**Hand-over after customer visit: CNC plasma cutting gantry table**

The customer is a small firm that builds cutting machines to order for single fabrication shops, about 60 a year. They need a light plasma table for shops that now cut by hand. Price matters a great deal: this is the cheaper end of the market, but it has to last in daily use.

What they need:

- Cut anywhere on a 1,500 x 3,000 mm sheet, up to 20 mm mild steel. Such a sheet weighs 6,940 N and is often set down roughly.
- Carry a straight machine torch of up to 3 kg with a 35 mm barrel; some shops have 38 mm. Its 15 mm lead also carries air at 4.5 bar.
- Travel at 8 m/min or more in both directions. Cut parts true to 0.5 mm.
- Lift the nozzle at least 80 mm clear of a 20 mm plate, because cut parts tip up. Find the plate's surface before each pierce without harming the torch.
- Fit a floor bay of 4.2 x 2.8 m, without the power source. Weigh under 650 kg without source and console, for the shops' fork trucks.
- Hold the sheet no higher than 650 mm above the floor.
- Stand on uneven floors among sparks, slag, heat and metal dust. Whatever the arc eats away must be replaceable by hand.
- Emergency stops within reach on both long sides and at the loading end.

Given equipment: a 160 A source for three-phase 400 V, 280 x 580 mm and about 45 kg, to stand off the floor beside the table. It gives arc-OK and arc voltage signals. The customer's own console supplies 48 V for motion and 24 V for control. It must plug in without any chance of swapped plugs.

Some shops will add flame cutting later. They want a place on the machine to park its three-hose valve set, not connected for now.

# The design

## What the plate and the floor ask

**1. Load cases.** The bed takes 6,940 N at rest, and I count three times that for a plate set down hard. The moving bridge with its carriage comes to about 100 kg (estimate). At 1 m/s² it reaches 8 m/min within 9 mm. That takes 100 N, plus some 50 N for wipers and cable chains.

**2. The bridge moves, the sheet lies still.** A moving table needs twice the sheet's length, 6 m, and the bay has 4.2 m. So a bridge runs lengthwise (Y), a carriage crosses it (X), and a lifter moves the torch (Z).

## Keeping blows and heat out of the guides

**3. The bed stands on its own legs.** Slats hung between the guide beams would save eight legs, but every dropped plate would then hit the guides. Two stands carry 60 slats instead. They are tied to the frame at the far end only. Heated by 100 K, the 3,150 mm bed grows 3.8 mm toward a 33 mm gap at the near end.

**4. Slats are loose flat bars.** Each is 1,550 x 40 x 4 mm, weighs 1.9 kg and lifts out of slotted combs. Combs stay bare, since the cutting current returns through them. Their tops lie only 19 mm below the slats' tops, where the arc eats them too, and welded combs would have to be cut off. So each comb rests on its stringer, and four M6 screws hold it to welded cleats, on bare faces. The middle stringer of a stand takes 5/8 of 3,470 N. As a 50 x 100 x 3 tube it sees about 20 MPa at rest and 60 MPa under the blow.

**5. Guide beams are 100 x 80 x 5 tube on three legs each.** With the carriage at one end, a beam carries about 625 N. Over the 1,787 mm between legs it sags about 0.2 mm; without the middle leg it would be eight times as much.

## A straight run on raw tube

**6. Supported 16 mm shafts with open ball blocks.** Profile rails want machined seats, which means milling a 3.7 m weldment. The round shafts are shimmed straight on the tube. Further shims, nominally 2 mm, set the gauge between the two sides and fit the bridge to it. A block carries roughly 400 N, to be checked against the chosen make's rating.

**7. The bridge is an 80 x 120 x 5 tube.** A 25 kg carriage at mid-span bends it by about 0.04 mm over 1,870 mm. One guide on top carries the weight. One on the front face stops the carriage from tipping: 245 N, at most 100 mm ahead of the top guide, gives up to 210 N on it.

## Driving 1.9 m of bridge without skew

**8. A rack on each side.** With one driven side, 100 N of drag at the other would load the guide blocks, 220 mm apart, with 100 x 1,870 / 220 = 850 N sideways, shared by the two trucks. Two motors avoid that, and a switch at each near corner squares the bridge.

**9. One drive unit, used three times.** A 4.5 N m stepper drives a 20-tooth, module 1.5 pinion through a 2:1 belt. At half torque and 90% efficiency it gives 2.25 x 2 x 0.9 / 0.015 = 270 N, against 150 N needed even if one side does all the work. One motor turn moves 47.1 mm.

**10. A spring holds the mesh.** Racks on raw tube wander, so a fixed pinion would bind or rattle. The drive plate swings on a pivot on the rack's pitch line, where the drive force has no lever. The spring presses the pinion in with about 260 N; at the 540 N peak the teeth part with 540 x tan 20° = 197 N. A sleeve in the spring limits any lift to 0.8 mm.

## Torch height and touch

**11. Screw lifter.** A rack lifter would need a brake. A Tr12 x 3 screw, with a lead angle of 5.2°, holds by friction. Its gear motor gives 0.2 N m x 2π / 0.003 m x 0.34 = 140 N, against about 75 N of torch and moving pieces. An Oldham coupling keeps the gearbox's misalignment off the screw.

**12. The torch floats 6 mm.** When the nozzle touches the plate, the holder rises against its own weight and 10 N of spring. A sensor switches after 3.5 mm, which leaves 2.5 mm to stop in. During the cut, arc voltage sets the height. Clamps are bored 38 mm, with slit sleeves for 35 mm barrels.

## Leads, plugs and stops

**13. Two cable chains, one connector box.** The torch lead has its own compartment, and the chains bend at about 80 mm radius. Motor and lifter leads run unbroken from the box on the left middle leg. Its seven sockets all differ in size or pin count.

**14. Stops.** One button sits on each drive cover, 900 mm up, and one at the loading end, 650 mm up. They work in two loops, by which the console has to cut motion and torch start.

**15. Given equipment.** The source has a tube stand with a 385 mm high top. The valve set is parked on the hood, its hoses on blind nipples.

## Making 60 a year

No piece justifies tooling.

- Tubes, slats: S235, sawn; the threads for guides and racks are tapped after welding, so weld pull does not move them.
- Plates: S235, laser cut. Covers, trays, most of the hood: DC01, laser cut, and folded with straight bends where they turn a corner.
- The lifter's back plate, slide and blocks: aluminium 6061, milled, with related bores in one set-up.
- Pinion shafts: C45, turned, hobbed, hardened at the teeth, ground at the seats.
- Bought: guides, racks, motors, belts, bearings, screw, chains, switches, torch and source.

## Assembly and service

1. Weld and coat side frames, cross frames and bed stands; mask comb, guide and rack seats, bolted faces and earth points.
2. Screw the combs to the stands, bolt the stands together and drop in the slats.
3. Bolt the frame round the bed, level it, shim it, and fit guides and racks.
4. Fit the cross guides and rack to the bridge. Build lifter and carriage on the bench and slide them on; add the cross drive, its end stops and switches, and the trucks.
5. Roll the bridge onto the long guides; fit the two side drives, then the end stops and switches of the long guides.
6. Fit hood, chains, leads and covers; test the stop loops.

In service, slats lift out by hand, combs come off with four screws each, belts are tensioned at slotted motor plates, and the covers are held by M4 screws.

## Check against the brief

- **Sheet 1,500 x 3,000:** met; 1,628 x 3,053 mm between the travel switches.
- **20 mm plate, 6,940 N:** load met; about 60 MPa in the middle stringer at three times the load, and up to 180 MPa at the edge of its vent hole, against 235 MPa yield. Cutting 20 mm with the given source is to be tested.
- **3 kg torch, 35 or 38 mm:** met; 140 N of lift against 75 N. The lead, drawn with bends of 46 mm radius, has to be cleared by its maker for air at 4.5 bar.
- **8 m/min:** force suffices; motor torque at speed to be tested.
- **0.5 mm on parts:** to be tested. There are no encoders, so lost steps go unnoticed until the next homing. If tests show any, the motors need encoders.
- **80 mm over the plate:** met, 96 mm at the upper switch.
- **Surface finding:** to be tested on dirty plate. The torch maker must allow about 47 N on the nozzle.
- **Bay 4.2 x 2.8 m:** met without the fume filter, 3.79 x 2.50 m. The width includes the cross chain's loop, which passes the left cover when the carriage is at the left.
- **Under 650 kg:** met without the suction tray, 592 kg: 584 kg of pieces, reckoned from their volumes, and some 8 kg of leads (estimate). Missed with the tray, whose floor alone adds about 57 kg as 1.55 x 3.15 m of 1.5 mm sheet: that makes 649 kg before its walls and the spark trap. To be weighed with the whole tray. How forks lift bed and frame, joined only by two straps, has to be worked out.
- **Sheet height:** met, 550 mm.
- **Uneven floor:** met, 14 levelling feet, each with 17 mm down and 39 mm up.
- **Sparks and dust:** to be tested. Guides have wipers but no bellows, and racks run open. Whether the shops will clean them has to be asked of the customer; if not, both need covers.
- **Daily use:** not shown; the life of guide blocks, belts and chains is to be reckoned from their makers' ratings.
- **Replaceable by hand:** met for slats, which lift out, and combs, 3.2 kg, which come off with four screws. Not shown for the welded cleats, 43 mm below the sheet, and the stringers and ties, 65 mm below it: if the arc marks them in a test, they need loose covers. Whether the combs' screwed joints pass 160 A without heating has to be tested.
- **Stops:** missed in part. At the loading end the only button sits at the left corner, 1.9 m from the right one; on the long sides the buttons travel with the bridge and can be over 3 m away. Before release the right corner needs a button too, and each long side a latching pull-wire switch over its whole length, all wired into both stop loops. Still to be worked out are the wire's path outside the left cable chain, its brackets, and its way into the connector box, whose twelve glands and fourteen poles are all taken.
- **Plugs, valve set, source stand:** met.
- **Low price:** not costed.

Two more weak spots: the torch holder gives way upward only, so a sideways crash can bend it, and the dry bed has no fume extraction. The holder must get a breakaway mount whose switch stops the machine. Cutting fume harms the lungs, so before release the bed needs a suction tray under the slats, with a spark trap and a filter unit. With 0.41 m of the bay's length and next to no weight to spare, that unit must stand outside and be lifted by itself, which the customer has to agree to. The air flow, the tray's shape round the bed's legs and a lighter build have still to be worked out. The model lacks the second end button, the breakaway mount, the pull-wire switches, the suction tray, the spark trap and the filter unit.

design.py (build123d, millimetres) builds the pieces and their assembly, and ends with product, the parts list, where each made piece names the folder of its shop programs. Its other words: bodies: what moves as one, the first standing still; joins: how the copies of a body hold; joints: a tree, each at 0 in the pose drawn; stops: copies that meet at the end of a range; loops: pins that close a linkage; couples: gears, screws, belts and cables; springs: their two ends; cables: drawn only; order: each copy with the way it comes from, and how far; show: about six seconds of the product at work; beside: lies by the product; carries: the load of its use; yearly: how many are made in a year; spec: the ratings, loads, sizes and flows of such a product; drives: what moves each axis; tools: tool points with their payload. Part 1 of 5:

FILE: design.py
"""CNC plasma cutting gantry for 1500 x 3000 sheet. Y runs along the bed, X along the bridge, Z upward."""
import math
from collections import defaultdict
from contextlib import contextmanager

from build123d import *


UP, DOWN, RIGHT, LEFT, FAR, NEAR = (0, 0, 1), (0, 0, -1), (1, 0, 0), (-1, 0, 0), (0, 1, 0), (0, -1, 0)
BOTH = (1, -1)
ON_FLOOR = (Align.CENTER, Align.CENTER, Align.MIN)
FROM_CORNER = (Align.MIN, Align.MIN)
CLEAR = {3: 3.4, 4: 4.5, 5: 5.5, 6: 6.6, 8: 9, 10: 11}  # clearance holes by thread
COUNTERSINK = {4: 9.2, 5: 11.5}  # ISO 10642 heads lie just below the face
PITCH = {3: 0.5, 4: 0.7, 5: 0.8, 6: 1, 8: 1.25, 10: 1.5, 16: 2}
EDGE_BREAK = 0.3  # brushed onto cut edges that a hand meets, where the piece is too large or limp for the tumbler

# Tubes: width, height, wall, corner radius
SIDE_TUBE = (100, 80, 5, 8)
LEG_TUBE = (80, 80, 5, 8)
CROSS_TUBE = (50, 100, 3, 6)
BED_LEG_TUBE = (50, 50, 5, 8)
BRIDGE_TUBE = (80, 120, 5, 8)
POST_TUBE = (40, 80, 4, 8)
STAND_TUBE = (30, 30, 2, 4)
BOX_TUBE = (200, 120, 4, 8)
CRUSH_D, CRUSH_WALL = 20, 4  # sleeves that the M10 bolts squeeze, welded through the tubes
VENT = 6  # lets the air out of a tube that is welded shut

# Rail frame
FRAME_LENGTH = 3660  # the near cross member stands clear of the bed, and of the lowered torch at the buffers
FRAME_INSIDE = 908  # from the middle to the inner faces of side beams and legs
FRAME_TOP = 650
CAP_T, CAP_INSET = 3, 3
SIDE_X, SIDE_Z = FRAME_INSIDE + SIDE_TUBE[0] / 2, FRAME_TOP - SIDE_TUBE[1] / 2
FRAME_OUTSIDE = FRAME_INSIDE + SIDE_TUBE[0]
LEG_X, LEG_Y = FRAME_INSIDE + LEG_TUBE[0] / 2, 1787
FOOT_PLATE, FOOT_PLATE_T, FOOT_PLATE_Z = 90, 16, 60
FOOT_HIGH, FOOT_STUD, FOOT_D = 35, 80, 80
LEG_Z = FOOT_PLATE_Z + FOOT_PLATE_T
LEG_LENGTH = FRAME_TOP - SIDE_TUBE[1] - LEG_Z
CROSS_Z = 505
FLANGE_T, FLANGE_LOW = 8, 405
SHIM_T = 2  # 0 to 4 as needed: behind the cross flanges they set the long guides parallel, behind the cheeks the trucks to that gauge
FLANGE_FACE = FRAME_INSIDE - SHIM_T
FRAME_BOLT_Y, FRAME_BOLT_Z = 20, (SIDE_Z, 430)
GUSSET_W, GUSSET_H, GUSSET_T = 75, 75, 6
HOOK_W, HOOK_H, HOOK_T, HOOK_ROOM = 20, 25, 3, 22  # the loose leads lie in these
CROSS_HOOKS, SIDE_HOOKS, SIDE_HOOK_Z = (600, 3), (480, 8), 585  # pitch and number

# Bed
SLAT_LENGTH, SLAT_H, SLAT_T = 1550, 40, 4
SLAT_PITCH, SLAT_TOP, FAR_SLAT = 52.5, 550, 1395
SLATS_A_STAND = 30
STAND_LENGTH = SLATS_A_STAND * SLAT_PITCH
STAND_Y = [FAR_SLAT + SLAT_PITCH / 2 - (k + 0.5) * STAND_LENGTH for k in (0, 1)]
COMB_X, COMB_H, COMB_T, COMB_SLOT = 740, 46, 6, SLAT_T + 0.5
COMB_CLEAT, COMB_CLEATS, COMB_SCREW_Z = (30, 22, 10), (8 * SLAT_PITCH, 4), 12  # width, height, thickness; pitch and number, which put the screws between the slots
BED_TOP = 485  # top of the tubes, under the combs
BED_Z = BED_TOP - CROSS_TUBE[1] / 2
BED_LEG_X = (620, 520)  # under the far and the near tie, so that the feet of two stands pass each other
BED_BOLT_X = 680
STRAP_W, STRAP_T = 40, 4

# Guides: SBR16 supported shafts with SBR16UU open ball blocks
SHAFT_D, SHAFT_Z, GUIDE_BASE, GUIDE_FLANGE, GUIDE_HOLES = 16, 25, 40, 5, 30
BLOCK, BLOCK_LOW, BLOCK_TOP, BLOCK_HOLES = 45, 12, 45, (30, 32)
GUIDE_X, GUIDE_PITCH, GUIDE_LEAD_IN = 935, 150, 1
Y_GUIDE, Y_GUIDE_SCREWS = 3400, (2 * GUIDE_PITCH, 12)  # length; pitch and number of the screw pairs
TOP_GUIDE, FRONT_GUIDE, X_GUIDE_SCREWS = 1880, 1780, (GUIDE_PITCH, 12)  # the buffers at the front guide's ends stop the carriage clear of trucks and side beams

# Racks and pinions: module 1.5, 20 degrees
MODULE, PRESSURE, BACKLASH = 1.5, 20, 0.08
TOOTH = math.pi * MODULE
RACK, RACK_TEETH, RACK_SCREWS, RACK_SINK = 17, 360, (150, 11), 5.5
RACK_LENGTH = RACK_TEETH * TOOTH
RACK_HOLE = 8.5  # from the pitch line
PINION_TEETH, PINION_W, PINION_Z = 20, 17, 2
PINION_R = MODULE * PINION_TEETH / 2
Y_PITCH_LINE = 1000.5

# End stops, and travel switches that trip 6 to 30 before them
BUFFER_D, BUFFER_H, BUFFER_Z, BUFFER_STUD = 20, 15, 32, 18
STOP, STOP_HOLES, STOP_THREAD = (30, 40, 43), (12, 20), 22
SINK_M5 = (10, 5.5)  # counterbore
SWITCH, SWITCH_LONG, SWITCH_HOLES, SWITCH_BESIDE = 18, 36, 10.5, 35  # SN04 block sensor; beside the guide's centre
RISER, Y_RISER, X_RISER = (30, 20), 25, 30
Y_SWITCH, X_SWITCH, X_SWITCH_Z = 1690, 870, 900  # the screws, from the middle; those of X stand on the back of the bridge beam
FLAG_W, FLAG_LOW = 60, 888  # the tab of the hood's back that trips them
Y_SWITCHES = ((1, -1), (-1, -1), (-1, 1))  # side and end: the near pair squares the bridge

# Bridge
BEAM_FRONT, BEAM_TOP = 1130, 928
BEAM_REAR, BEAM_LOW = BEAM_FRONT + BRIDGE_TUBE[0], BEAM_TOP - BRIDGE_TUBE[1]
BEAM_Y, BEAM_Z = (BEAM_FRONT + BEAM_REAR) / 2, (BEAM_TOP + BEAM_LOW) / 2
CHEEK_X, CHEEK_T = 962, 8
PLATE_T = 10  # truck plates, beam flanges, deck and drive plates
BEAM_END = CHEEK_X - SHIM_T
BEAM_BOLTS, BEAM_BOLT_Z, CHEEK_SLOT = (36, 56), 880, 3
POST_X, POST_SCREWS = BEAM_END - POST_TUBE[0] / 2, 44  # each post is screwed to its truck from below
DUCT_Y, DUCT_D, DUCT_BORE, DUCT_WAY = 1184, 25, 19, 32  # the right truck's leads run inside the beam, between two grommets
TOP_GUIDE_Y, FRONT_GUIDE_Z = BEAM_FRONT + 28, BEAM_LOW + 30
X_PITCH_LINE = BEAM_FRONT + 69.5
TRUCK_Z = FRAME_TOP + BLOCK_TOP
TRUCK_TOP = TRUCK_Z + PLATE_T
TRUCK_FRONT, TRUCK_REAR, TRUCK_INSIDE = 1005, 1280, 910
Y_BLOCKS = (1032, 1252)
FRAME_EARTH, BRIDGE_EARTH, CARRIAGE_EARTH = (170, SIDE_Z), (1090, 1105), (40, 1160)  # an M5 screw on bare metal for each
Y_PINION = (Y_PITCH_LINE + PINION_R, 253 * TOOTH)
SKIN = 1.5  # covers and hood
COVER_OUT, COVER_FRONT, COVER_REAR, COVER_TOP = 1128.5, 1003, 1247, 935  # inside faces
COVER_KNEE, COVER_RIDGE, COVER_LOW, COVER_EDGE = 788, 1104, 696, CHEEK_X - 4
COVER_NOTCH = (1046, 738)
COVER_TOP_SCREW, COVER_REAR_SCREW, COVER_SIDE_SCREWS = 1200, 790, (1040, 1240)
CABLE_NOTCH = (BEAM_REAR + 4, 815, 860)  # behind the beam: from y, from z, to z
CABLE_WINDOW = (1092, 1195, 56, 60)  # in the truck plate: x, y, width, length
TRIM_T, TRIM_LIP, TRIM_GRIP = 1.5, 3, 0.2  # rubber edging on both, whose lips pinch the plate

# Stop buttons: one on each drive cover, and one in a box of its own at the loading end
STOP_BUTTON, STOP_BUTTON_HOLE, BUTTON_BODY, CONTACTS = (1205, 900), 22.3, 20, (20, 38, 27)
STATION, STATION_Z, STATION_HOLES, STATION_FLOOR, STATION_GLAND = (68, 68, 54), 650, 54, 6, 20

# Drive unit: x runs from the pinion to the motor, z from the face that the rack lies on
CARRIER_TOP = BLOCK_TOP + PLATE_T
DRIVE_TOP = CARRIER_TOP + PLATE_T
DRIVE_FROM, DRIVE_TO, DRIVE_W = -40, 132, 82
PIVOT, KEEPER, KEEPER_ROOM = 110, 40, 1.5  # the pivot lies on the rack's pitch line, so the drive force has no lever about it
PIVOT_BUSH, BUSH_PRESS, PIVOT_PLAY = (8, 12, 8), 0.04, 0.03  # sintered bushes are s7 in H7
SHOULDER, SHOULDER_PLAY = 12, 0.1  # ISO 7379 8 x 12; shims take up the plate's tolerance
LASER_PLAY = 0.5  # of a laser-cut hole round a spigot
CARTRIDGE_D, CARTRIDGE_LOW, CARTRIDGE_FLANGE, CARTRIDGE_FLANGE_T, CARTRIDGE_PCD, CARTRIDGE_WAY = 36, 22, 54, 6, 45, 44
CARTRIDGE_TOP, CARTRIDGE_BORE, LEAD_IN = DRIVE_TOP + CARTRIDGE_FLANGE_T, 24, 0.5
B6001, B608 = (12, 28, 8), (8, 22, 7)  # bore, outside, width
SEAT_6001, SLIDING_SEAT, SEAT_608 = B6001[1] - 0.02, B6001[1] + 0.01, B608[1] + 0.01  # N7, H7 and H7
END_FLOAT = 0.1  # the spacer is this much longer than the land between the outer rings
PINION_COLLAR, PINION_FILLET, PINION_SEAT, PINION_RELIEF = 16, 1, B6001[0] + 0.005, 11.7  # the seats are k5
SPACER_Z, SPACER_BORE = (CARTRIDGE_LOW + B6001[2], CARTRIDGE_TOP - B6001[2]), 12.1
RELIEF_Z = (SPACER_Z[0] + 2, SPACER_Z[1] - 2)
CLIP_12 = (11.5, 1.1, 1)  # DIN 471: groove diameter and width, thickness
BELT_PITCH, BELT_TEETH, BELT_W, BELT_CENTRES = 5, 60, 15, 73.26  # HTD 5M
SMALL_TEETH, LARGE_TEETH, SMALL_HUB, LARGE_HUB = 20, 40, 26, 36
PULLEY_Z, PULLEY_FACE, PULLEY_HUB = 76, 20, 8
PULLEY_TOP = PULLEY_Z + PULLEY_HUB + PULLEY_FACE
KEY, KEY_LONG, KEY_DEEP, HUB_KEYWAY, KEY_Z = 4, 20, 2.5, 1.8, PULLEY_Z + 11  # DIN 6885 A
PILLAR, PILLAR_GRID = 40, (100, 70)
MOTOR_PLATE, MOTOR_PLATE_T, TENSION = (116, 86), 6, 4
MOTOR_Z = DRIVE_TOP + PILLAR + MOTOR_PLATE_T
MOTOR_SIDE, MOTOR_LONG, MOTOR_HOLES, MOTOR_PILOT, MOTOR_SHAFT, MOTOR_SHAFT_LONG, MOTOR_FLANGE = 86, 80, 69.6, 73, 14, 37, 9  # NEMA 34
MOTOR_KEY, MOTOR_KEY_LONG, MOTOR_KEY_OUT, MOTOR_KEYWAY = 5, 25, 2, 2.3
GUARD_LOW, GUARD_H, GUARD_SCREWS = CARRIER_TOP + 0.5, 49, (-10, 90)
EYE, EYE_D, EYE_T, EYE_BOLT, EYE_THREAD, EYE_SHOULDER = (-30, 25), 14, 7, 70, 55, 10  # DIN 444 LB, M6, on an ISO 7379 screw 6 x 10
TENSION_Z = DRIVE_TOP + EYE_T / 2
ANCHOR = Y_PINION[0] - CHEEK_X  # from the pinion's axis to the spring's seat
ANCHOR_W, ANCHOR_HOLE = 20, 8
MESH_SPRING = dict(wire=2.5, outer=15.5, active_coils=8, free_length=40, fitted_length=31)
SPRING_TRAVEL = 1  # the threaded sleeve inside the spring is run down to its seat and backed off one turn; washer and nut lock it
SWING = math.degrees(SPRING_TRAVEL / (PIVOT - EYE[0]))

# Carriage; x is measured from the torch
TORCH_X, TORCH_Y = 825, 966
DECK_Z = BEAM_TOP + BLOCK_TOP
DECK_TOP = DECK_Z + PLATE_T
HOOD_W, HOOD_FRONT, HOOD_REAR, HOOD_LOW, HOOD_TOP = 180, 1010, 1260, 972, 1204
HOOD_PLAY = 0.4
DECK_W, DECK_FRONT = HOOD_W - 2 * (SKIN + HOOD_PLAY), 1023
BAND_H, BAND_T, BAND_SCREW, STUD_FLANGE = 47, 2, 60, 5.5
HOOD_SCREWS, BACK_SCREWS = (1045, 1225), (-70, 0, 70)
BACK_T, EAR = 4, (38, 37)
HOOD_GLANDS, TOUCH_GLAND = dict(motor=(74, 1076), lifter=(74, 1047)), (70, 1243)  # the last stands on the hood's top
SMALL_GLAND, LARGE_GLAND, GLAND_THREAD, GLAND_PITCH = (12, 7, 21), (16, 10, 23), 14, 1.5  # thread, bore, height
X_BLOCK = 38
X_PINION = (46, X_PITCH_LINE + PINION_R)
X_RACK = TORCH_X + X_PINION[0] - 175 * TOOTH  # its middle
WIRE_HOLE, DECK_WIRE_Y = 16, 1098
BOARD, BOARD_R, BOARD_T, BOARD_Y, BOARD_HOLES, BOARD_POST = (100, 60), 3, 1.6, 1135, (90, 50), 15
BOARD_PLUGS = dict(chain=(24, 23), motor=(-30, -22), top=(8, -23), bottom=(21, -23), touch=(33, -23))

# Lifter
LIFTER_W, LIFTER_LOW, SIDE_SHEET_T = 130, 705, 2
BACK_PLATE_T, BACK_PLATE_REAR = 12, BEAM_FRONT - BLOCK_TOP
BACK_PLATE_FRONT = BACK_PLATE_REAR - BACK_PLATE_T
LIFTER_H = DECK_Z - LIFTER_LOW
DECK_SCREWS, END_SCREW = (-45, 0, 45), 22
END_T, END_WAY = 15, 14
DOWEL, DOWEL_LONG, DOWEL_DEEP, END_DOWEL, FLOAT_DOWEL = 6, 20, 14, 54, 20  # ISO 2338
DOWEL_SLOT = (8, DOWEL + 0.03)  # length and width; takes the second pin of each pair
SCREW_Y, ROD_X, ROD_D = 1046, 38, 12
SCREW_D, SCREW_LEAD = 12, 3  # Tr12 x 3
BEARING_SHIM, SCREW_PLAY = (16, B608[1] - 0.1, 0.5), 0.15  # DIN 988 rings behind the upper bearing, picked to leave this end play
SCREW_SHOULDERS = (LIFTER_LOW + END_T, DECK_Z - END_T - BEARING_SHIM[2] - SCREW_PLAY)
BUSH_D, BUSH_LONG, BUSH_GROOVE, BUSH_WAIST, CLIP_21 = 21, 57, (20, 1.3), 43.4, 1.2  # LM12LUU; the waist lies between its grooves
SLIDE, SLIDE_MIDDLE, SLIDE_SCREWS = (108, 50, BUSH_WAIST - 0.2), 850.5, (38, 24)
SLIDE_Z = SLIDE_MIDDLE - SLIDE[2] / 2
NUT_D, NUT_LONG, NUT_FLANGE, NUT_FLANGE_T, NUT_PCD = 18, 25, 32, 5, 25
NUT_WAY, NUT_THREAD = NUT_D + 0.5, 12
PAD_BORE, PAD_D, PAD_H = ROD_D - 0.4, 22, 20  # buffers at both ends of both rods, seated on the end blocks
PAD_Z = (LIFTER_LOW + END_T, DECK_Z - END_T - PAD_H)
LIMIT_X, LIMIT_LONG, LIMIT_GAP, RUN_OUT = -8, 30, 1.5, 9  # the slide passes over its limit switches, and trips them so far before the buffers
FRONT_PLATE, FRONT_PLATE_T = (128, 360), 8
FRONT_PLATE_Y = SCREW_Y - SLIDE[1] / 2 - FRONT_PLATE_T
GEARBOX_D, GEARBOX_LONG, GEARBOX_PILOT, GEARBOX_PCD, GEAR_MOTOR_LONG, GEARBOX_SHAFT = 36, 26.5, 22, 28, 83.5, 20
GEARBOX_PLATE, GEARBOX_PILLARS = (78, 46), (60, 28)
GEARBOX_Z = DECK_TOP + PILLAR + MOTOR_PLATE_T
COUPLING_D, COUPLING_LONG, COUPLING_BORE, COUPLING_SCREW, COUPLING_WAY = 20, 25, 8, 4, 26  # Oldham coupling
COUPLING_HUB, COUPLING_GRIP = 8.5, 8  # each shaft ends inside its hub, clear of the disc
COUPLING_GAP = 0.5  # over the disc: takes tilt and the screw's end play
COUPLING_DISC = COUPLING_LONG - 2 * COUPLING_HUB - COUPLING_GAP
TENON_W, TENON_H, TENON_ANGLE, DISC_SLOT = 5, 2.5, 45, (5.05, 2.7)  # the angle is from the set screw; the slot's width and depth
COUPLING_TOP = GEARBOX_Z - GEARBOX_SHAFT + COUPLING_GRIP
COUPLING_Z = COUPLING_TOP - COUPLING_LONG
SCREW_TOP = COUPLING_Z + COUPLING_GRIP

# Floating torch holder
FLOAT_BLOCK, FLOAT_Z, FLOAT_SCREW, FLOAT_TRAVEL = (102, 27, 60), 765, 20, 6
FLOAT_Y = FRONT_PLATE_Y - FLOAT_BLOCK[1] / 2
FLOAT_TOP = FLOAT_Z + FLOAT_BLOCK[2]
FLOAT_BUSH = (10, 14, 20)
FLOAT_SPRING = dict(wire=1, outer=16, active_coils=7, free_length=58, fitted_length=46)
FLOAT_ROD_Z, FLOAT_COLLAR, FLOAT_ROD_D, FLOAT_THREAD = FLOAT_Z - FLOAT_SPRING["fitted_length"], 13, FLOAT_BUSH[0] - 0.05, 13
CLAMP_T, CLAMP_BORE, CLAMP_RING, CLAMP_BAR, CLAMP_EAR, CLAMP_SLIT, PINCH = 12, 38, 54, (114, 18), (24, 41), 4, 33
SLEEVE_FLANGE, SLEEVE_FLANGE_T, SLEEVE_SLIT = 42, 2, 2
TORCH_D, TORCH_TIP, TORCH_LONG, TORCH_LEAD = 35, 616, 274, 15
SENSOR_D, SENSOR_PITCH, SENSOR_TAIL, SENSOR_RANGE = 8, 1, 4, 3  # M8 x 1 inductive barrel
TOUCH_X, TOUCH_LONG, TOUCH_Z = -51, 40, 860
TOUCH_BRACKET, TOUCH_BRACKET_T = (24, 42, 22), 2
EDGE_SCREW, EDGE_SCREW_Z = 58, (875, 895)  # the left pair holds the touch bracket
SPARE_SCREWS, SPARE_SCREW_Z = (28, 18), 960  # close the holes for a flame torch's holder; flush, to pass behind the hood

# Cable chains, 35 x 50 inside
LINK, LINK_H, LINK_W, LINK_WALL, CAP_D, LINK_BEND = 62.5, 54, 72, 5, 20, 47
CHAIN_END, CHAIN_FOOT, CHAIN_FOOT_T, CHAIN_SCREWS = 62, 29, 5, (43, 26)
DIVIDER_Y, DIVIDER_T = 6, 2  # the torch lead has a compartment of its own
TIE_TEETH = {"Cable tie": (16.5, 15), "Wide cable tie": (-10.5, 24)}  # place and width of the two teeth of each end bracket that the leads are tied to
TOOTH_LONG, TOOTH_T, TOOTH_Z, TIE_HIGH, TIE_W, TIE_T = 14, 4, 9.5, 22, 4.8, 1.3
TIE_X = CHAIN_END + TOOTH_LONG / 2
X_CHAIN = dict(name="X chain", links=24, bend=45, start=(-300, 1315, 853), reach=1058, rise=233, turn=0, on="bridge", to="carriage")
Y_CHAIN = dict(name="Y chain", links=31, bend=46.5, start=(-1090, -135, TRUCK_Z - CHAIN_FOOT - 200), reach=1165, rise=200, turn=90, on="frame", to="bridge")
TRAY_W, TRAY_H, TRAY_T = 84, 30, 2
X_TRAY, Y_TRAY = 1060, 1720
TRAY_END = 80  # from the chain's first pin to the tray's end
ARM_W, ARM_T, HANGER_W, HANGER_T = 40, 6, 30, 5
LEAD_TRAY, LEAD_TRAY_Y = 1500, 960  # keeps the torch lead off the floor, well under the chain and the signal leads
X_ARMS, Y_HANGERS, LEAD_HANGERS = (-900, -600, -300), (-1600, -1120, -640, -160), (640, 3)
SHELF, SHELF_T = (96, 95), 5
CLIP_AT, CLIP_POST, CLIP_ARM, CLIP_WALL, CLIP_W, CLIP_T = (-106, 1274), 20, 14.5, 2.3, 14.4, 1.8  # holds the torch lead clear of the ear's edges
CLIP_SCREW = (CLIP_AT[0] + CLIP_ARM, CLIP_AT[1])

# Connector box, on the left middle leg, below the chain's tray
BOX_Y, BOX_Z, BOX_BACK_T, BOX_RIM, BOX_PILLAR, BOX_LID_T, BOX_SCREWS = 30, 280, 6, 6, 70, 3, (174, 50)
GASKET_W, GASKET_T, GASKET_GAP = 10, 3, 2  # the pillars stop the lid when the foam is squeezed by a third
BOX_PITCH, BOX_ROWS, PANEL_PLAY = 30, (24, 56), 0.2
BOX_GLANDS = {  # column, counted toward the far end; row, counted outward; size
    "plasma": (0, 0, LARGE_GLAND), "station": (1, 0, SMALL_GLAND), "left home": (2, 0, SMALL_GLAND), "right home": (3, 0, SMALL_GLAND), "far end": (4, 0, SMALL_GLAND), "stop": (5, 0, SMALL_GLAND),
    "right end": (0, 1, SMALL_GLAND), "left end": (1, 1, SMALL_GLAND), "left": (2, 1, LARGE_GLAND), "right": (3, 1, LARGE_GLAND), "cross": (4, 1, LARGE_GLAND), "lifter": (5, 1, LARGE_GLAND),
}
SOCKETS = {  # column, row, GX size and pins: no plug fits another's socket
    "Plasma socket": (0, 0, 16, 6), "Stop socket": (0, 1, 16, 4), "Switch socket": (1, 1, 20, 8), "Left motor socket": (2, 1, 20, 4),
    "Right motor socket": (3, 1, 20, 5), "Cross motor socket": (4, 1, 20, 6), "Lifter socket": (5, 1, 20, 7),
}
SOCKET_PINS = 13.5
BLOCK_POLES, BLOCK_PITCH, TERMINAL_BLOCK, BLOCK_SCREWS, BLOCK_FOOT = 14, 9, (144, 22, 17), 136, 7  # eight poles for the travel switches, six for the stop loops

# Valve set for flame cutting, parked on the hood
VALVE_Y, VALVE_OUT, VALVE_Z, HOLDER_W, HOLDER_H, HOLDER_T, HOLDER_SCREWS = 1108, 22, 1232, 40, 70, 4, (20, 56)
NIPPLE_Y, NIPPLE_Z = (1085, 1108, 1131), 1058

# Inverter and its stand
INVERTER, INVERTER_AT, INVERTER_FEET = (280, 580, 450), (1890, 1295), 15
PANEL_LOW, PANEL_LEAN, BEZEL, HANDLES = 300, 20, 30, (105, 495)
STAND_TOP, STAND_AT, STAND_LIP, STAND_T, STAND_Z = (370, 860), (1920, 1470), 20, 2, 385
STAND_GRID = (STAND_TOP[0] - 40, STAND_TOP[1] - 40)

Y_RANGE, X_RANGE = (-2675, 400), (-2 * TORCH_X, 0)
Z_RANGE = (PAD_Z[0] + PAD_H + BUSH_LONG / 2 - SLIDE_MIDDLE, PAD_Z[1] - BUSH_LONG / 2 - SLIDE_MIDDLE)


def facing(point, way):
    """A place whose z axis points that way; if that is level, its y axis points up."""
    return Location(Plane(origin=point, x_dir=RIGHT if way[2] else Vector(UP).cross(Vector(way)), z_dir=way))


def row(pitch, count):
    return [(k - (count - 1) / 2) * pitch for k in range(count)]


def grid(dx, dy, x=0, y=0):
    return [(x + i * dx / 2, y + j * dy / 2) for i in BOTH for j in BOTH]


def ring(diameter, count, start=0):
    return [tuple(Vector(diameter / 2, 0).rotate(Axis.Z, start + 360 * k / count))[:2] for k in range(count)]


def holes(d, depth, way, points):
    """Holes in the piece being built, from points on a face that looks that way."""
    with Locations(*[facing(p, way) for p in points]):
        Cylinder(d / 2, depth, align=(Align.CENTER, Align.CENTER, Align.MAX), mode=Mode.SUBTRACT)


def dowel_seats(hole, slot):
    """In a rear face. The blind hole, which ends in the drill's point, places the piece; the slot points at it, and only sets the angle."""
    with Locations(facing(hole, FAR)):
        add(turned([(0, 0), (DOWEL / 2, 0), (DOWEL / 2, -DOWEL_DEEP), (0, -DOWEL_DEEP - 0.3 * DOWEL)]), mode=Mode.SUBTRACT)
    with BuildSketch(Plane(origin=slot, x_dir=Vector(hole) - Vector(slot), z_dir=FAR)) as mouth:
        SlotOverall(*DOWEL_SLOT)
    extrude(mouth.sketch, amount=DOWEL_DEEP, dir=NEAR, mode=Mode.SUBTRACT)


def tube_section(w, h, wall, r):
    with BuildSketch() as section:
        RectangleRounded(w, h, r)
        RectangleRounded(w - 2 * wall, h - 2 * wall, r - wall, mode=Mode.SUBTRACT)
    return section.sketch


def outline(points, radius=0):
    with BuildSketch() as shape:
        with BuildLine():
            Polyline(*points, close=True)
        make_face()
        if radius:
            fillet(shape.vertices(), radius)
    return shape.sketch


def folded(points, t, r):
    """The section of a bent sheet: one face runs through the points, the metal lies to their left, r is the inside radius."""
    line = [Vector(p) for p in points]
    lefts = [(b - a).normalized().rotate(Axis.Z, 90) for a, b in zip(line, line[1:])]
    other = [p + (m + n) * (t / (1 + m.dot(n))) for p, m, n in zip(line, lefts[:1] + lefts, lefts + lefts[-1:])]
    with BuildSketch() as section:
        with BuildLine():
            Polyline(*line, *other[::-1], close=True)
        make_face()
        for p, q, m, n in zip(line[1:], other[1:], lefts, lefts[1:]):
            for corner, radius in zip((p, q), (r + t, r) if m.cross(n).Z > 0 else (r, r + t)):
                fillet(section.vertices().sort_by_distance(corner)[0], radius)
    return section.sketch


def break_edges(sheet, t):
    """Along the outline of the sheet piece being built, on both sides; holes stay square."""
    cut_faces = [face for face in sheet.faces() if 2 * face.area < t * sum(edge.length for edge in face.edges())]
    chamfer([edge for face in cut_faces for edge in face.edges() if not edge.is_closed and abs(edge.length - t) > 0.001], EDGE_BREAK)


def break_ends(tube, axis):
    """The outer edges of both sawn ends of the tube being built."""
    chamfer([edge for end in tube.faces().filter_by(axis) for edge in end.outer_wire().edges()], EDGE_BREAK)


def turned(points):
    """A solid of revolution about z through (radius, z) points."""
    with BuildPart() as part:
        revolve(Plane.XZ * outline(points), Axis.Z)
    return part.part


def sleeve(bore, outside, length):
    with BuildPart() as part:
        Cylinder(outside / 2, length, align=ON_FLOOR)
        Hole(bore / 2)
    return part.part


def upright_tube(size, length):
    with BuildPart() as tube:
        extrude(tube_section(*size), amount=length)
    return tube.part


# ---------------------------------------------------------------- rail frame

def guide_holes(screws):
    """(along, across) of the screws of a guide."""
    return [(s, side * GUIDE_HOLES / 2) for s in row(*screws) for side in BOTH]


def stop_holes(guide):
    return [(end * (guide / 2 + BUFFER_H + STOP_HOLES[0]), side * STOP_HOLES[1] / 2) for end in BOTH for side in BOTH]


def switch_holes(along):
    return [(end * along, side * SWITCH_HOLES / 2) for end in BOTH for side in BOTH]


def make_side_beam():
    """Drawn as the right one, with +x outward; the left one is the same, turned round."""
    w, h, wall, _ = SIDE_TUBE
    guide, rack = GUIDE_X - SIDE_X, Y_PITCH_LINE - RACK_HOLE - SIDE_X
    with BuildPart() as beam:
        extrude(Plane.XZ * tube_section(*SIDE_TUBE), amount=FRAME_LENGTH / 2 - CAP_T, both=True)
        break_ends(beam, Axis.Y)
        holes(5, wall, UP, [(guide + u, s, h / 2) for s, u in guide_holes(Y_GUIDE_SCREWS) + stop_holes(Y_GUIDE)])
        holes(5, wall, UP, [(rack, s, h / 2) for s in rack_screws(2)])
        holes(3, wall, UP, [(guide + SWITCH_BESIDE + u, s, h / 2) for s, u in switch_holes(Y_SWITCH)])
        holes(CRUSH_D, w, RIGHT, [(w / 2, end * LEG_Y + side * FRAME_BOLT_Y, 0) for end in BOTH for side in BOTH])
        holes(5, wall, RIGHT, [(w / 2, -FRAME_EARTH[0], FRAME_EARTH[1] - SIDE_Z)])
    return beam.part


def make_beam_cap():
    with BuildPart() as cap:
        with BuildSketch():
            RectangleRounded(SIDE_TUBE[0] - 2 * CAP_INSET, SIDE_TUBE[1] - 2 * CAP_INSET, SIDE_TUBE[3] - CAP_INSET)
        extrude(amount=CAP_T)
    return cap.part


STATION_SCREWS = [(side * STATION_HOLES / 2, side * STATION_HOLES / 2) for side in BOTH]


def make_station_plate():
    """Caps the near end of the left beam, and carries the stop station."""
    low, high = CAP_INSET - SIDE_TUBE[1] / 2, STATION_Z - SIDE_Z
    with BuildPart() as plate:
        with BuildSketch():
            with Locations((0, low)):
                RectangleRounded(SIDE_TUBE[0] - 2 * CAP_INSET, high + STATION[1] / 2 + CAP_INSET - low, SIDE_TUBE[3] - CAP_INSET, align=(Align.CENTER, Align.MIN))
            with Locations(*[(x, high + y) for x, y in STATION_SCREWS]):
                Circle(4 / 2, mode=Mode.SUBTRACT)
        extrude(amount=CAP_T)
    return plate.part


def make_end_leg():
    with BuildPart() as leg:
        add(upright_tube(LEG_TUBE, LEG_LENGTH))
        holes(CRUSH_D, LEG_TUBE[0], RIGHT, [(LEG_TUBE[0] / 2, side * FRAME_BOLT_Y, FRAME_BOLT_Z[1] - LEG_Z) for side in BOTH])
    return leg.part


def make_middle_leg():
    return upright_tube(LEG_TUBE, LEG_LENGTH)


def crush_sleeve(tube):
    return sleeve(CRUSH_D - 2 * CRUSH_WALL, CRUSH_D, tube[0])


def make_beam_sleeve():
    return crush_sleeve(SIDE_TUBE)


def make_leg_sleeve():
    return crush_sleeve(LEG_TUBE)


def make_tie_sleeve():
    return crush_sleeve(CROSS_TUBE)


def make_foot_plate():
    with BuildPart() as plate:
        with BuildSketch():
            RectangleRounded(FOOT_PLATE, FOOT_PLATE, 8)
        extrude(amount=FOOT_PLATE_T)
        Hole(16 / 2)
    return plate.part


def make_cross_member():
    with BuildPart() as tube:
        extrude(Plane.YZ * tube_section(*CROSS_TUBE), amount=FLANGE_FACE - FLANGE_T, both=True)
        holes(VENT, CROSS_TUBE[2], DOWN, [(0, 0, -CROSS_TUBE[1] / 2)])
    return tube.part


def cross_plate(t):
    """y is the height above the floor."""
    with BuildPart() as flange:
        with BuildSketch():
            with Locations((0, (FRAME_TOP + FLANGE_LOW) / 2)):
                RectangleRounded(LEG_TUBE[1], FRAME_TOP - FLANGE_LOW, 4)
            with Locations(*[(side * FRAME_BOLT_Y, z) for side in BOTH for z in FRAME_BOLT_Z]):
                Circle(CLEAR[10] / 2, mode=Mode.SUBTRACT)
        extrude(amount=t)
    return flange.part


def make_cross_flange():
    return cross_plate(FLANGE_T)


def make_frame_shim():
    return cross_plate(SHIM_T)


def make_gusset():
    toe, snipe = 4, 8
    with BuildPart() as gusset:
        extrude(outline([(snipe, 0), (GUSSET_W, 0), (GUSSET_W, toe), (toe, GUSSET_H), (0, GUSSET_H), (0, snipe)]), amount=GUSSET_T, dir=UP)
    return gusset.part


def make_lead_hook():
    """Its back is x = 0, the top of its floor z = 0."""
    out = HOOK_T + HOOK_ROOM
    with BuildPart() as hook:
        extrude(Plane.XZ * folded([(out, HOOK_H), (out, 0), (HOOK_T, 0), (HOOK_T, HOOK_H)], HOOK_T, HOOK_T), amount=HOOK_W / 2, both=True)
    return hook.part


# ---------------------------------------------------------------- bed

def make_bed_tie():
    with BuildPart() as tube:
        extrude(Plane.YZ * tube_section(*CROSS_TUBE), amount=COMB_X + CROSS_TUBE[0] / 2, both=True)
        chamfer(tube.faces().filter_by(Axis.X).edges(), EDGE_BREAK)
        holes(CRUSH_D, CROSS_TUBE[0], FAR, [(side * BED_BOLT_X, CROSS_TUBE[0] / 2, 0) for side in BOTH])
    return tube.part


def make_bed_stringer():
    with BuildPart() as tube:
        extrude(Plane.XZ * tube_section(*CROSS_TUBE), amount=STAND_LENGTH / 2 - CROSS_TUBE[0], both=True)
        break_ends(tube, Axis.Y)
        holes(VENT, CROSS_TUBE[2], DOWN, [(0, 0, -CROSS_TUBE[1] / 2)])
    return tube.part


def make_bed_leg():
    return upright_tube(BED_LEG_TUBE, BED_TOP - CROSS_TUBE[1] - LEG_Z)


def make_comb():
    """Left bare: the cutting current passes into it from the slats."""
    with BuildPart() as comb:
        with BuildSketch():
            Rectangle(STAND_LENGTH - 15, COMB_H, align=(Align.CENTER, Align.MIN))
            with Locations(*[(s, SLAT_TOP - SLAT_H - BED_TOP) for s in row(SLAT_PITCH, SLATS_A_STAND)]):
                Rectangle(COMB_SLOT, COMB_H, align=(Align.CENTER, Align.MIN), mode=Mode.SUBTRACT)
            with Locations(*[(s, COMB_SCREW_Z) for s in row(*COMB_CLEATS)]):
                Circle(CLEAR[6] / 2, mode=Mode.SUBTRACT)
        extrude(amount=COMB_T)
        break_edges(comb, COMB_T)
    return comb.part


def make_comb_cleat():
    """Stands on the stringer beside the comb, which is screwed to it; left bare like the comb."""
    wide, high, t = COMB_CLEAT
    with BuildPart() as cleat:
        with BuildSketch():
            Rectangle(wide, high, align=(Align.CENTER, Align.MIN))
            with Locations((0, COMB_SCREW_Z)):
                Circle(6 / 2, mode=Mode.SUBTRACT)
        extrude(amount=t)
    return cleat.part


def make_slat():
    with BuildPart() as slat:
        Box(SLAT_LENGTH, SLAT_T, SLAT_H, align=ON_FLOOR)
    return slat.part


BED_END = STAND_Y[0] + STAND_LENGTH / 2


def make_bed_strap():
    """Keeps the bed square to the guides and earths it. Its bolt is at the origin; its tail lies under the cross member."""
    top = CROSS_Z - CROSS_TUBE[1] / 2 - BED_Z
    with BuildPart() as strap:
        extrude(Plane.YZ * folded([(LEG_Y + 12 - BED_END, top), (0, top), (0, -18)], STRAP_T, STRAP_T), amount=STRAP_W / 2, both=True)
        break_edges(strap, STRAP_T)
        holes(CLEAR[10], STRAP_T, NEAR, [(0, 0, 0)])
    return strap.part


# ---------------------------------------------------------------- guides, racks, stops

def guide(length):
    web, neck, c = 18.5 / 2, 8 / 2, GUIDE_LEAD_IN
    half = [(GUIDE_BASE / 2, 0), (GUIDE_BASE / 2, GUIDE_FLANGE), (web, GUIDE_FLANGE), (neck, 16), (neck, SHAFT_Z)]
    with BuildPart() as rail:
        with BuildSketch(Plane.YZ):
            Polygon(*half, *[(-u, z) for u, z in half[::-1]], align=None)
            with Locations((0, SHAFT_Z)):
                Circle(SHAFT_D / 2)
        extrude(amount=length / 2, both=True)
        with Locations(*[facing((end * length / 2, 0, SHAFT_Z), (end, 0, 0)) for end in BOTH]):  # the blocks are led on over these
            add(turned([(SHAFT_D / 2 - c, 0), (SHAFT_D / 2 + c, -6 * c), (SHAFT_D / 2 + c, 0)]), mode=Mode.SUBTRACT)
        holes(CLEAR[5], GUIDE_FLANGE, UP, [(s, u, GUIDE_FLANGE) for s, u in guide_holes((GUIDE_PITCH, (length - 100) // GUIDE_PITCH + 1))])
    return rail.part


def make_long_guide():
    return guide(Y_GUIDE)


def make_top_guide():
    return guide(TOP_GUIDE)


def make_front_guide():
    return guide(FRONT_GUIDE)


def make_guide_block():
    mouth = SHAFT_Z * math.tan(math.radians(40))
    with BuildPart() as block:
        with BuildSketch(Plane.YZ):
            with Locations((0, BLOCK_LOW)):
                Rectangle(BLOCK, BLOCK_TOP - BLOCK_LOW, align=(Align.CENTER, Align.MIN))
            with Locations((0, SHAFT_Z)):
                Circle(SHAFT_D / 2 + 0.03, mode=Mode.SUBTRACT)
            Polygon((0, SHAFT_Z), (-mouth, 0), (mouth, 0), align=None, mode=Mode.SUBTRACT)
        extrude(amount=BLOCK / 2, both=True)
        for end in BOTH:  # the wipers lie in these
            holes(24, 2, (end, 0, 0), [(end * BLOCK / 2, 0, SHAFT_Z)])
            with Locations(facing((end * (BLOCK / 2 - 2), 0, SHAFT_Z), (-end, 0, 0))):
                Cone(SHAFT_D / 2 + GUIDE_LEAD_IN, SHAFT_D / 2, GUIDE_LEAD_IN, align=ON_FLOOR, mode=Mode.SUBTRACT)
        holes(5, 12, UP, [(x, y, BLOCK_TOP) for x, y in grid(*BLOCK_HOLES)])
    return block.part


def rack_screws(lengths):
    return [middle + s for middle in row(RACK_LENGTH, lengths) for s in row(*RACK_SCREWS)]


def rack_run(lengths):
    """The teeth point to +y, the pitch line is y = 0. A length ends in the middle of a gap, so that two butt together."""
    slope, back = math.tan(math.radians(PRESSURE)), MODULE - RACK
    tip, root = TOOTH / 4 - MODULE * slope, TOOTH / 4 + 1.25 * MODULE * slope
    teeth = [(s + u, y) for s in row(TOOTH, lengths * RACK_TEETH)[::-1] for u, y in ((root, -1.25 * MODULE), (tip, MODULE), (-tip, MODULE), (-root, -1.25 * MODULE))]
    end = lengths * RACK_LENGTH / 2
    with BuildPart() as rack:
        extrude(Face(Wire.make_polygon([(-end, back), (end, back), (end, -1.25 * MODULE), *teeth, (-end, -1.25 * MODULE)])), amount=RACK, dir=UP)
        with Locations(*[(s, -RACK_HOLE, RACK) for s in rack_screws(lengths)]):
            CounterBoreHole(CLEAR[5] / 2, 9.5 / 2, RACK_SINK)
    return rack.part


def make_long_rack():  # two butted lengths, drawn as one
    return rack_run(2)


def make_cross_rack():
    return rack_run(1)


STOP_SCREWS = [(STOP_HOLES[0], side * STOP_HOLES[1] / 2) for side in BOTH]


def make_stop_block():
    with BuildPart() as block:
        Box(*STOP, align=(Align.MIN, Align.CENTER, Align.MIN))
        with Locations(*[(x, y, STOP[2]) for x, y in STOP_SCREWS]):
            CounterBoreHole(CLEAR[5] / 2, SINK_M5[0] / 2, SINK_M5[1])
        holes(6, STOP_THREAD, LEFT, [(0, 0, BUFFER_Z)])
    return block.part


def make_buffer():
    return turned([(0, -BUFFER_STUD), (3, -BUFFER_STUD), (3, 0), (BUFFER_D / 2, 0), (BUFFER_D / 2, BUFFER_H - 2), (BUFFER_D / 2 - 2, BUFFER_H), (0, BUFFER_H)])


def riser(high):
    with BuildPart() as block:
        Box(*RISER, high, align=ON_FLOOR)
        holes(CLEAR[3], high, UP, [(0, side * SWITCH_HOLES / 2, high) for side in BOTH])
    return block.part


def make_switch_riser():
    return riser(Y_RISER)


def make_tall_riser():
    return riser(X_RISER)


def make_travel_switch():
    """Senses the steel plate that passes 2 above its tip, at -x; the lead leaves at +x."""
    with BuildPart() as switch:
        with Locations((10 - SWITCH_LONG / 2, 0, 0)):
            Box(SWITCH_LONG, SWITCH, SWITCH, align=ON_FLOOR)
        with Locations(*[(0, side * SWITCH_HOLES / 2, SWITCH) for side in BOTH]):
            CounterBoreHole(3.2 / 2, 6 / 2, 3.2)
    return switch.part


# ---------------------------------------------------------------- bridge

def make_bridge_beam():
    w, h, wall, _ = BRIDGE_TUBE
    top = TOP_GUIDE_Y - BEAM_Y
    with BuildPart() as beam:
        extrude(Plane.YZ * tube_section(*BRIDGE_TUBE), amount=BEAM_END - PLATE_T, both=True)
        holes(5, wall, UP, [(s, top + u, h / 2) for s, u in guide_holes(X_GUIDE_SCREWS)])
        holes(5, wall, UP, [(X_RACK + s, X_PITCH_LINE - RACK_HOLE - BEAM_Y, h / 2) for s in rack_screws(1)])
        holes(3, wall, FAR, [(s, w / 2, X_SWITCH_Z - BEAM_Z + u) for s, u in switch_holes(X_SWITCH)])
        holes(5, wall, NEAR, [(s, -w / 2, FRONT_GUIDE_Z - BEAM_Z + u) for s, u in guide_holes(X_GUIDE_SCREWS) + stop_holes(FRONT_GUIDE)])
    return beam.part


BEAM_SCREWS = grid(*BEAM_BOLTS, BEAM_Y, BEAM_BOLT_Z)


def beam_plate(t, hole):
    """x and y are the machine's y and z."""
    with BuildPart() as plate:
        with BuildSketch():
            with Locations((BEAM_Y, BEAM_Z)):
                RectangleRounded(BRIDGE_TUBE[0], BRIDGE_TUBE[1], BRIDGE_TUBE[3])
            with Locations(*BEAM_SCREWS):
                Circle(hole / 2, mode=Mode.SUBTRACT)
            with Locations((DUCT_Y, BEAM_BOLT_Z)):
                Circle(DUCT_WAY / 2, mode=Mode.SUBTRACT)
        extrude(amount=t)
    return plate.part


def make_beam_flange():
    return beam_plate(PLATE_T, 8)


def make_bridge_shim():
    return beam_plate(SHIM_T, CLEAR[8])


def chain_screws(chain, moving):
    """Where the two screws of a chain's end stand, in plan."""
    along = chain["reach"] + CHAIN_SCREWS[0] if moving else CHAIN_SCREWS[0]
    return [tuple(Vector(chain["start"]) + Vector(along, side * CHAIN_SCREWS[1] / 2).rotate(Axis.Z, chain["turn"]))[:2] for side in BOTH]


def cable_window(grow):
    with BuildSketch() as window:
        RectangleRounded(CABLE_WINDOW[2] + 2 * grow, CABLE_WINDOW[3] + 2 * grow, 8 + grow)
    return window.sketch


def cable_notch(grow):
    """Open toward the cover's back; x and y are the machine's y and z."""
    front, low, high = CABLE_NOTCH
    with BuildSketch() as notch:
        with Locations((front - grow, low - grow)):
            RectangleRounded(2 * (COVER_REAR - front), high - low + 2 * grow, 4 + grow, align=FROM_CORNER)
    return notch.sketch


def edge_trim(opening, t):
    """Lines an opening in a plate of that thickness, which lies on z = 0."""
    with BuildPart() as trim:
        extrude(opening(0), amount=t, dir=UP)
        for z in (TRIM_GRIP - TRIM_T, t - TRIM_GRIP):
            extrude(Plane.XY.offset(z) * opening(TRIM_LIP), amount=TRIM_T, dir=UP)
        extrude(Plane.XY.offset(-TRIM_T) * opening(-TRIM_T), amount=t + 2 * TRIM_T, dir=UP, mode=Mode.SUBTRACT)
    return trim.part


def make_window_trim():
    return edge_trim(cable_window, PLATE_T)


def make_notch_trim():
    with BuildPart() as trim:
        add(edge_trim(cable_notch, CHEEK_T))
        split(bisect_by=Plane.YZ.offset(COVER_REAR - 1), keep=Keep.BOTTOM)
    return trim.part


def make_truck_plate():
    """Drawn as the right one, x and y as in the machine; the left one is the same, turned over."""
    x, y = Y_PINION
    step = CHEEK_X + CHEEK_T + 8
    with BuildPart() as plate:
        with BuildSketch():
            add(outline([(TRUCK_INSIDE, TRUCK_FRONT), (COVER_OUT, TRUCK_FRONT), (COVER_OUT, COVER_REAR + 6), (step, COVER_REAR + 6), (step, TRUCK_REAR), (TRUCK_INSIDE, TRUCK_REAR)], 5))
            with Locations(*[p for block in Y_BLOCKS for p in grid(*BLOCK_HOLES[::-1], GUIDE_X, block)]):
                Circle(CLEAR[5] / 2, mode=Mode.SUBTRACT)
            with Locations((x, y)):
                Circle(CARTRIDGE_WAY / 2, mode=Mode.SUBTRACT)
            with Locations((x - PINION_R, y - PIVOT), (x, y - KEEPER)):
                Circle(6 / 2, mode=Mode.SUBTRACT)
            with Locations(*[(POST_X, BEAM_Y + side * POST_SCREWS / 2) for side in BOTH]):  # as long as the shims can vary
                SlotCenterToCenter(2 * SHIM_T, CLEAR[8], mode=Mode.SUBTRACT)
            with Locations(CABLE_WINDOW[:2]):
                add(cable_window(0), mode=Mode.SUBTRACT)
            with Locations(BRIDGE_EARTH, *[(-u, v) for u, v in chain_screws(Y_CHAIN, True)]):
                Circle(5 / 2, mode=Mode.SUBTRACT)
        extrude(amount=PLATE_T)
        holes(4, 12, RIGHT, [(COVER_OUT, s, PLATE_T / 2) for s in COVER_SIDE_SCREWS])
    return plate.part


def cover_line(low):
    """The inside of a drive cover, seen from the side: (y, z), from the skirt over the top."""
    return [(COVER_FRONT, low), (COVER_FRONT, COVER_KNEE), (COVER_RIDGE, COVER_TOP), (COVER_REAR, COVER_TOP), (COVER_REAR, low)]


def make_cheek():
    """x and y are the machine's y and z."""
    with BuildPart() as cheek:
        with BuildSketch():
            add(outline(cover_line(TRUCK_TOP), 3))
            add(cable_notch(0), mode=Mode.SUBTRACT)
            with Locations(*BEAM_SCREWS):  # the post sets the beam's height
                SlotCenterToCenter(CHEEK_SLOT, CLEAR[8], rotation=90, mode=Mode.SUBTRACT)
            with Locations((DUCT_Y, BEAM_BOLT_Z)):
                Circle(DUCT_D / 2, mode=Mode.SUBTRACT)
            with Locations((Y_PINION[1] - EYE[0], FRAME_TOP + TENSION_Z)):
                Circle(ANCHOR_HOLE / 2, mode=Mode.SUBTRACT)
        extrude(amount=CHEEK_T)
        holes(4, 12, FAR, [(COVER_TOP_SCREW, COVER_TOP, CHEEK_T / 2)])
        holes(4, 12, RIGHT, [(COVER_REAR, COVER_REAR_SCREW, CHEEK_T / 2)])
    return cheek.part

def make_truck_post():
    return upright_tube(POST_TUBE, BEAM_LOW - TRUCK_TOP - PLATE_T)


def make_post_foot():
    with BuildPart() as foot:
        with BuildSketch():
            RectangleRounded(POST_TUBE[0], POST_TUBE[1], POST_TUBE[3])
            with Locations(*[(0, side * POST_SCREWS / 2) for side in BOTH]):
                Circle(8 / 2, mode=Mode.SUBTRACT)
        extrude(amount=PLATE_T)
    return foot.part


def make_right_cover():
    line = cover_line(COVER_LOW)[:3] + [(COVER_REAR + SKIN, COVER_TOP)]
    with BuildPart() as cover:
        extrude(Plane.YZ.offset(COVER_EDGE) * folded(line, SKIN, 2), amount=COVER_OUT - COVER_EDGE, dir=RIGHT)
        with Locations((COVER_NOTCH[0], COVER_FRONT, COVER_NOTCH[1])):
            Box(100, 10, 100, align=(Align.MAX, Align.CENTER, Align.MAX), mode=Mode.SUBTRACT)
        break_edges(cover, SKIN)
        holes(CLEAR[4], SKIN, UP, [(CHEEK_X + CHEEK_T / 2, COVER_TOP_SCREW, COVER_TOP + SKIN)])
    return cover.part


def make_cover_back():
    """Closes a cover down to the truck plate; x and y are the machine's x and z. Turned over for the left one."""
    with BuildPart() as back:
        with BuildSketch():
            with Locations((COVER_EDGE, TRUCK_TOP + 1)):
                Rectangle(COVER_OUT - COVER_EDGE, COVER_TOP - TRUCK_TOP - 1, align=FROM_CORNER)
            with Locations((CHEEK_X + CHEEK_T / 2, COVER_REAR_SCREW)):
                Circle(CLEAR[4] / 2, mode=Mode.SUBTRACT)
        extrude(amount=SKIN)
        break_edges(back, SKIN)
    return back.part


def make_left_cover():
    with BuildPart() as cover:
        add(mirror(make_right_cover(), Plane.YZ, mode=Mode.PRIVATE))
    return cover.part


def make_cover_side():
    with BuildPart() as side:
        with BuildSketch():
            add(outline(cover_line(TRUCK_Z - 3)))
            offset(amount=SKIN)
            with Locations(*[(s, TRUCK_Z + PLATE_T / 2) for s in COVER_SIDE_SCREWS]):
                Circle(CLEAR[4] / 2, mode=Mode.SUBTRACT)
            with Locations(STOP_BUTTON):
                Circle(STOP_BUTTON_HOLE / 2, mode=Mode.SUBTRACT)
        extrude(amount=SKIN)
        break_edges(side, SKIN)
    return side.part


# ---------------------------------------------------------------- drive unit, three alike

CARTRIDGE_SCREWS = ring(CARTRIDGE_PCD, 3, 60)
PILLARS = grid(*PILLAR_GRID, BELT_CENTRES)


def make_drive_plate():
    """The rack lies toward -y; turned over for the other hand. The keeper's screw holds it down, through a slot."""
    with BuildPart() as plate:
        with BuildSketch():
            with Locations(((DRIVE_FROM + DRIVE_TO) / 2, 0)):
                RectangleRounded(DRIVE_TO - DRIVE_FROM, DRIVE_W, 6)
            Circle((CARTRIDGE_D + LASER_PLAY) / 2, mode=Mode.SUBTRACT)
            with Locations((KEEPER, 0)):
                SlotCenterToCenter(2 * KEEPER_ROOM, CLEAR[8] + LASER_PLAY, rotation=90, mode=Mode.SUBTRACT)
            for d, points in ((4, CARTRIDGE_SCREWS), (5, [*PILLARS, (EYE[0], -EYE[1])]), (PIVOT_BUSH[1], [(PIVOT, -PINION_R)])):
                with Locations(*points):
                    Circle(d / 2, mode=Mode.SUBTRACT)
        extrude(amount=PLATE_T)
        holes(4, 12, FAR, [(x, DRIVE_W / 2, PLATE_T / 2) for x in GUARD_SCREWS])
    return plate.part


def make_pivot_bush():
    return sleeve(PIVOT_BUSH[0] + PIVOT_PLAY, PIVOT_BUSH[1] + BUSH_PRESS, PIVOT_BUSH[2])


def make_eye_bolt():
    """The eye is at the origin, its hole along y; the shank points to -z."""
    with BuildPart() as bolt:
        add(turned([*shank(6, EYE_BOLT), (0, 0)]))
        Cylinder(EYE_D / 2, EYE_T, rotation=(90, 0, 0))
        holes(6.05, EYE_T, FAR, [(0, EYE_T / 2, 0)])
    return bolt.part


def make_spring_sleeve():
    return sleeve(6, 10, MESH_SPRING["fitted_length"] - SPRING_TRAVEL)


def make_bearing_spacer():
    return sleeve(SPACER_BORE, PINION_COLLAR, SPACER_Z[1] - SPACER_Z[0])


def make_cartridge():
    """The lower 6001 bearing is pressed in; the upper one slides, so that it is pressed onto the shaft by its inner ring alone. z as in the drive unit."""
    tight, loose, wide, body, flange, c = SEAT_6001 / 2, SLIDING_SEAT / 2, B6001[2], CARTRIDGE_D / 2, CARTRIDGE_FLANGE / 2, LEAD_IN
    low, land, top = CARTRIDGE_LOW, CARTRIDGE_TOP - wide - END_FLOAT, CARTRIDGE_TOP
    with BuildPart() as cartridge:
        add(turned([(tight + c, low), (body - c, low), (body, low + c), (body, DRIVE_TOP), (flange, DRIVE_TOP), (flange, top - c), (flange - c, top), (loose + c, top),
                    (loose, top - c), (loose, land), (CARTRIDGE_BORE / 2, land), (CARTRIDGE_BORE / 2, low + wide), (tight, low + wide), (tight, low + c)]))
        holes(CLEAR[4], CARTRIDGE_FLANGE_T, UP, [(x, y, top) for x, y in CARTRIDGE_SCREWS])
    return cartridge.part


def involute_wheel(teeth):
    """A spur wheel with a tooth on +x."""
    pitch = MODULE * teeth / 2
    base, tip, root = pitch * math.cos(math.radians(PRESSURE)), pitch + MODULE, pitch - 1.25 * MODULE
    roll = lambda r: math.tan(math.acos(base / r)) - math.acos(base / r)
    half = lambda r: math.degrees((TOOTH / 2 - BACKLASH) / (2 * pitch) + roll(pitch) - roll(max(r, base)))
    at = lambda r, a: Vector(r, 0).rotate(Axis.Z, a)
    radii, step = [base + (tip - base) * k / 4 for k in range(5)], 360 / teeth
    with BuildSketch() as wheel:
        with BuildLine():
            for a in (k * step for k in range(teeth)):
                for side in BOTH:
                    Line(at(root, a + side * half(root)), at(base, a + side * half(base)))
                    Spline(*[at(r, a + side * half(r)) for r in radii])
                ThreePointArc(at(tip, a - half(tip)), at(tip, a), at(tip, a + half(tip)))
                ThreePointArc(at(root, a + half(root)), at(root, a + step / 2), at(root, a + step - half(root)))
        make_face()
    return wheel.sketch


KEY_PLACE = facing((B6001[0] / 2 - KEY_DEEP, 0, KEY_Z), RIGHT)


def make_key():
    with BuildPart() as key:
        with BuildSketch():
            SlotOverall(KEY_LONG, KEY, rotation=90)
        extrude(amount=KEY)
    return key.part


def make_pinion_shaft():
    """Pinion cut on its shaft; z as in the drive unit."""
    r, groove = B6001[0] / 2, CLIP_12[0] / 2
    with BuildPart() as shaft:
        extrude(Plane.XY.offset(PINION_Z) * involute_wheel(PINION_TEETH), amount=PINION_W, dir=UP)
        add(turned([(0, PINION_Z + PINION_W), (PINION_COLLAR / 2, PINION_Z + PINION_W), (PINION_COLLAR / 2, CARTRIDGE_LOW), (PINION_SEAT / 2, CARTRIDGE_LOW), (PINION_SEAT / 2, CARTRIDGE_TOP),
                    (groove, CARTRIDGE_TOP), (groove, CARTRIDGE_TOP + CLIP_12[1]), (r, CARTRIDGE_TOP + CLIP_12[1]), (r, PULLEY_TOP - LEAD_IN), (r - LEAD_IN, PULLEY_TOP), (0, PULLEY_TOP)]))
        fillet(shaft.edges().filter_by(GeomType.CIRCLE).filter_by(lambda edge: abs(edge.radius - PINION_COLLAR / 2) < 0.01).sort_by(Axis.Z)[0], PINION_FILLET)
        add(Pos(0, 0, RELIEF_Z[0]) * sleeve(PINION_RELIEF, PINION_COLLAR, RELIEF_Z[1] - RELIEF_Z[0]), mode=Mode.SUBTRACT)
        add(KEY_PLACE * make_key(), mode=Mode.SUBTRACT)
    return shaft.part


def make_motor_plate():
    with BuildPart() as plate:
        with BuildSketch():
            RectangleRounded(*MOTOR_PLATE, 6)
            Circle((MOTOR_PILOT + LASER_PLAY) / 2, mode=Mode.SUBTRACT)
            with Locations(*grid(MOTOR_HOLES, MOTOR_HOLES)):
                Circle(6 / 2, mode=Mode.SUBTRACT)
            with Locations(*grid(*PILLAR_GRID)):  # the belt is tensioned along these
                SlotCenterToCenter(TENSION, CLEAR[5], mode=Mode.SUBTRACT)
        extrude(amount=MOTOR_PLATE_T)
    return plate.part


def make_belt_guard():
    """For the two Y drives: it stands between the belt and the openings of cover and truck plate. Turned over for the other hand."""
    w, up = DRIVE_W / 2, GUARD_LOW + GUARD_H / 2 - CARRIER_TOP - PLATE_T / 2
    with BuildPart() as guard:
        extrude(folded([(DRIVE_FROM, w), (DRIVE_TO, w), (DRIVE_TO, -w)], SKIN, 2), amount=GUARD_H / 2, both=True)
        holes(CLEAR[4], SKIN, FAR, [(x, w + SKIN, side * up) for x in GUARD_SCREWS for side in BOTH])
    return guard.part


def make_spring_anchor():
    high = TENSION_Z - CARRIER_TOP
    with BuildPart() as anchor:
        with BuildSketch():
            Rectangle(ANCHOR_W, high + ANCHOR_W / 2, align=(Align.CENTER, Align.MIN))
            with Locations((0, high)):
                Circle(ANCHOR_HOLE / 2, mode=Mode.SUBTRACT)
        extrude(amount=CHEEK_T)
    return anchor.part


def coil(spring):
    return sleeve(spring["outer"] - 2 * spring["wire"], spring["outer"], spring["fitted_length"])


def make_mesh_spring():
    return coil(MESH_SPRING)


MOTOR_PLUG = (-MOTOR_SIDE / 2 - 6, 0, MOTOR_LONG)


def make_stepper_motor():
    """Flange on z = 0, body above it; its plug stands toward -x, and looks up."""
    with BuildPart() as motor:
        with BuildSketch():
            Rectangle(MOTOR_SIDE, MOTOR_SIDE)
        extrude(amount=MOTOR_LONG)
        chamfer(motor.edges().filter_by(Axis.Z), 6)
        with BuildSketch(Plane.XY.offset(MOTOR_FLANGE)):
            with Locations(*grid(MOTOR_SIDE, MOTOR_SIDE)):
                RectangleRounded(30, 30, 7)
        extrude(amount=MOTOR_LONG, mode=Mode.SUBTRACT)
        Cylinder(MOTOR_PILOT / 2, 2 * 2)
        holes(6.5, MOTOR_FLANGE, DOWN, [(x, y, 0) for x, y in grid(MOTOR_HOLES, MOTOR_HOLES)])
        holes(MOTOR_SHAFT + 0.1, 22, DOWN, [(0, 0, -2)])
        with Locations(MOTOR_PLUG):
            Box(12, 20, 18, align=(Align.CENTER, Align.CENTER, Align.MAX))
    return motor.part
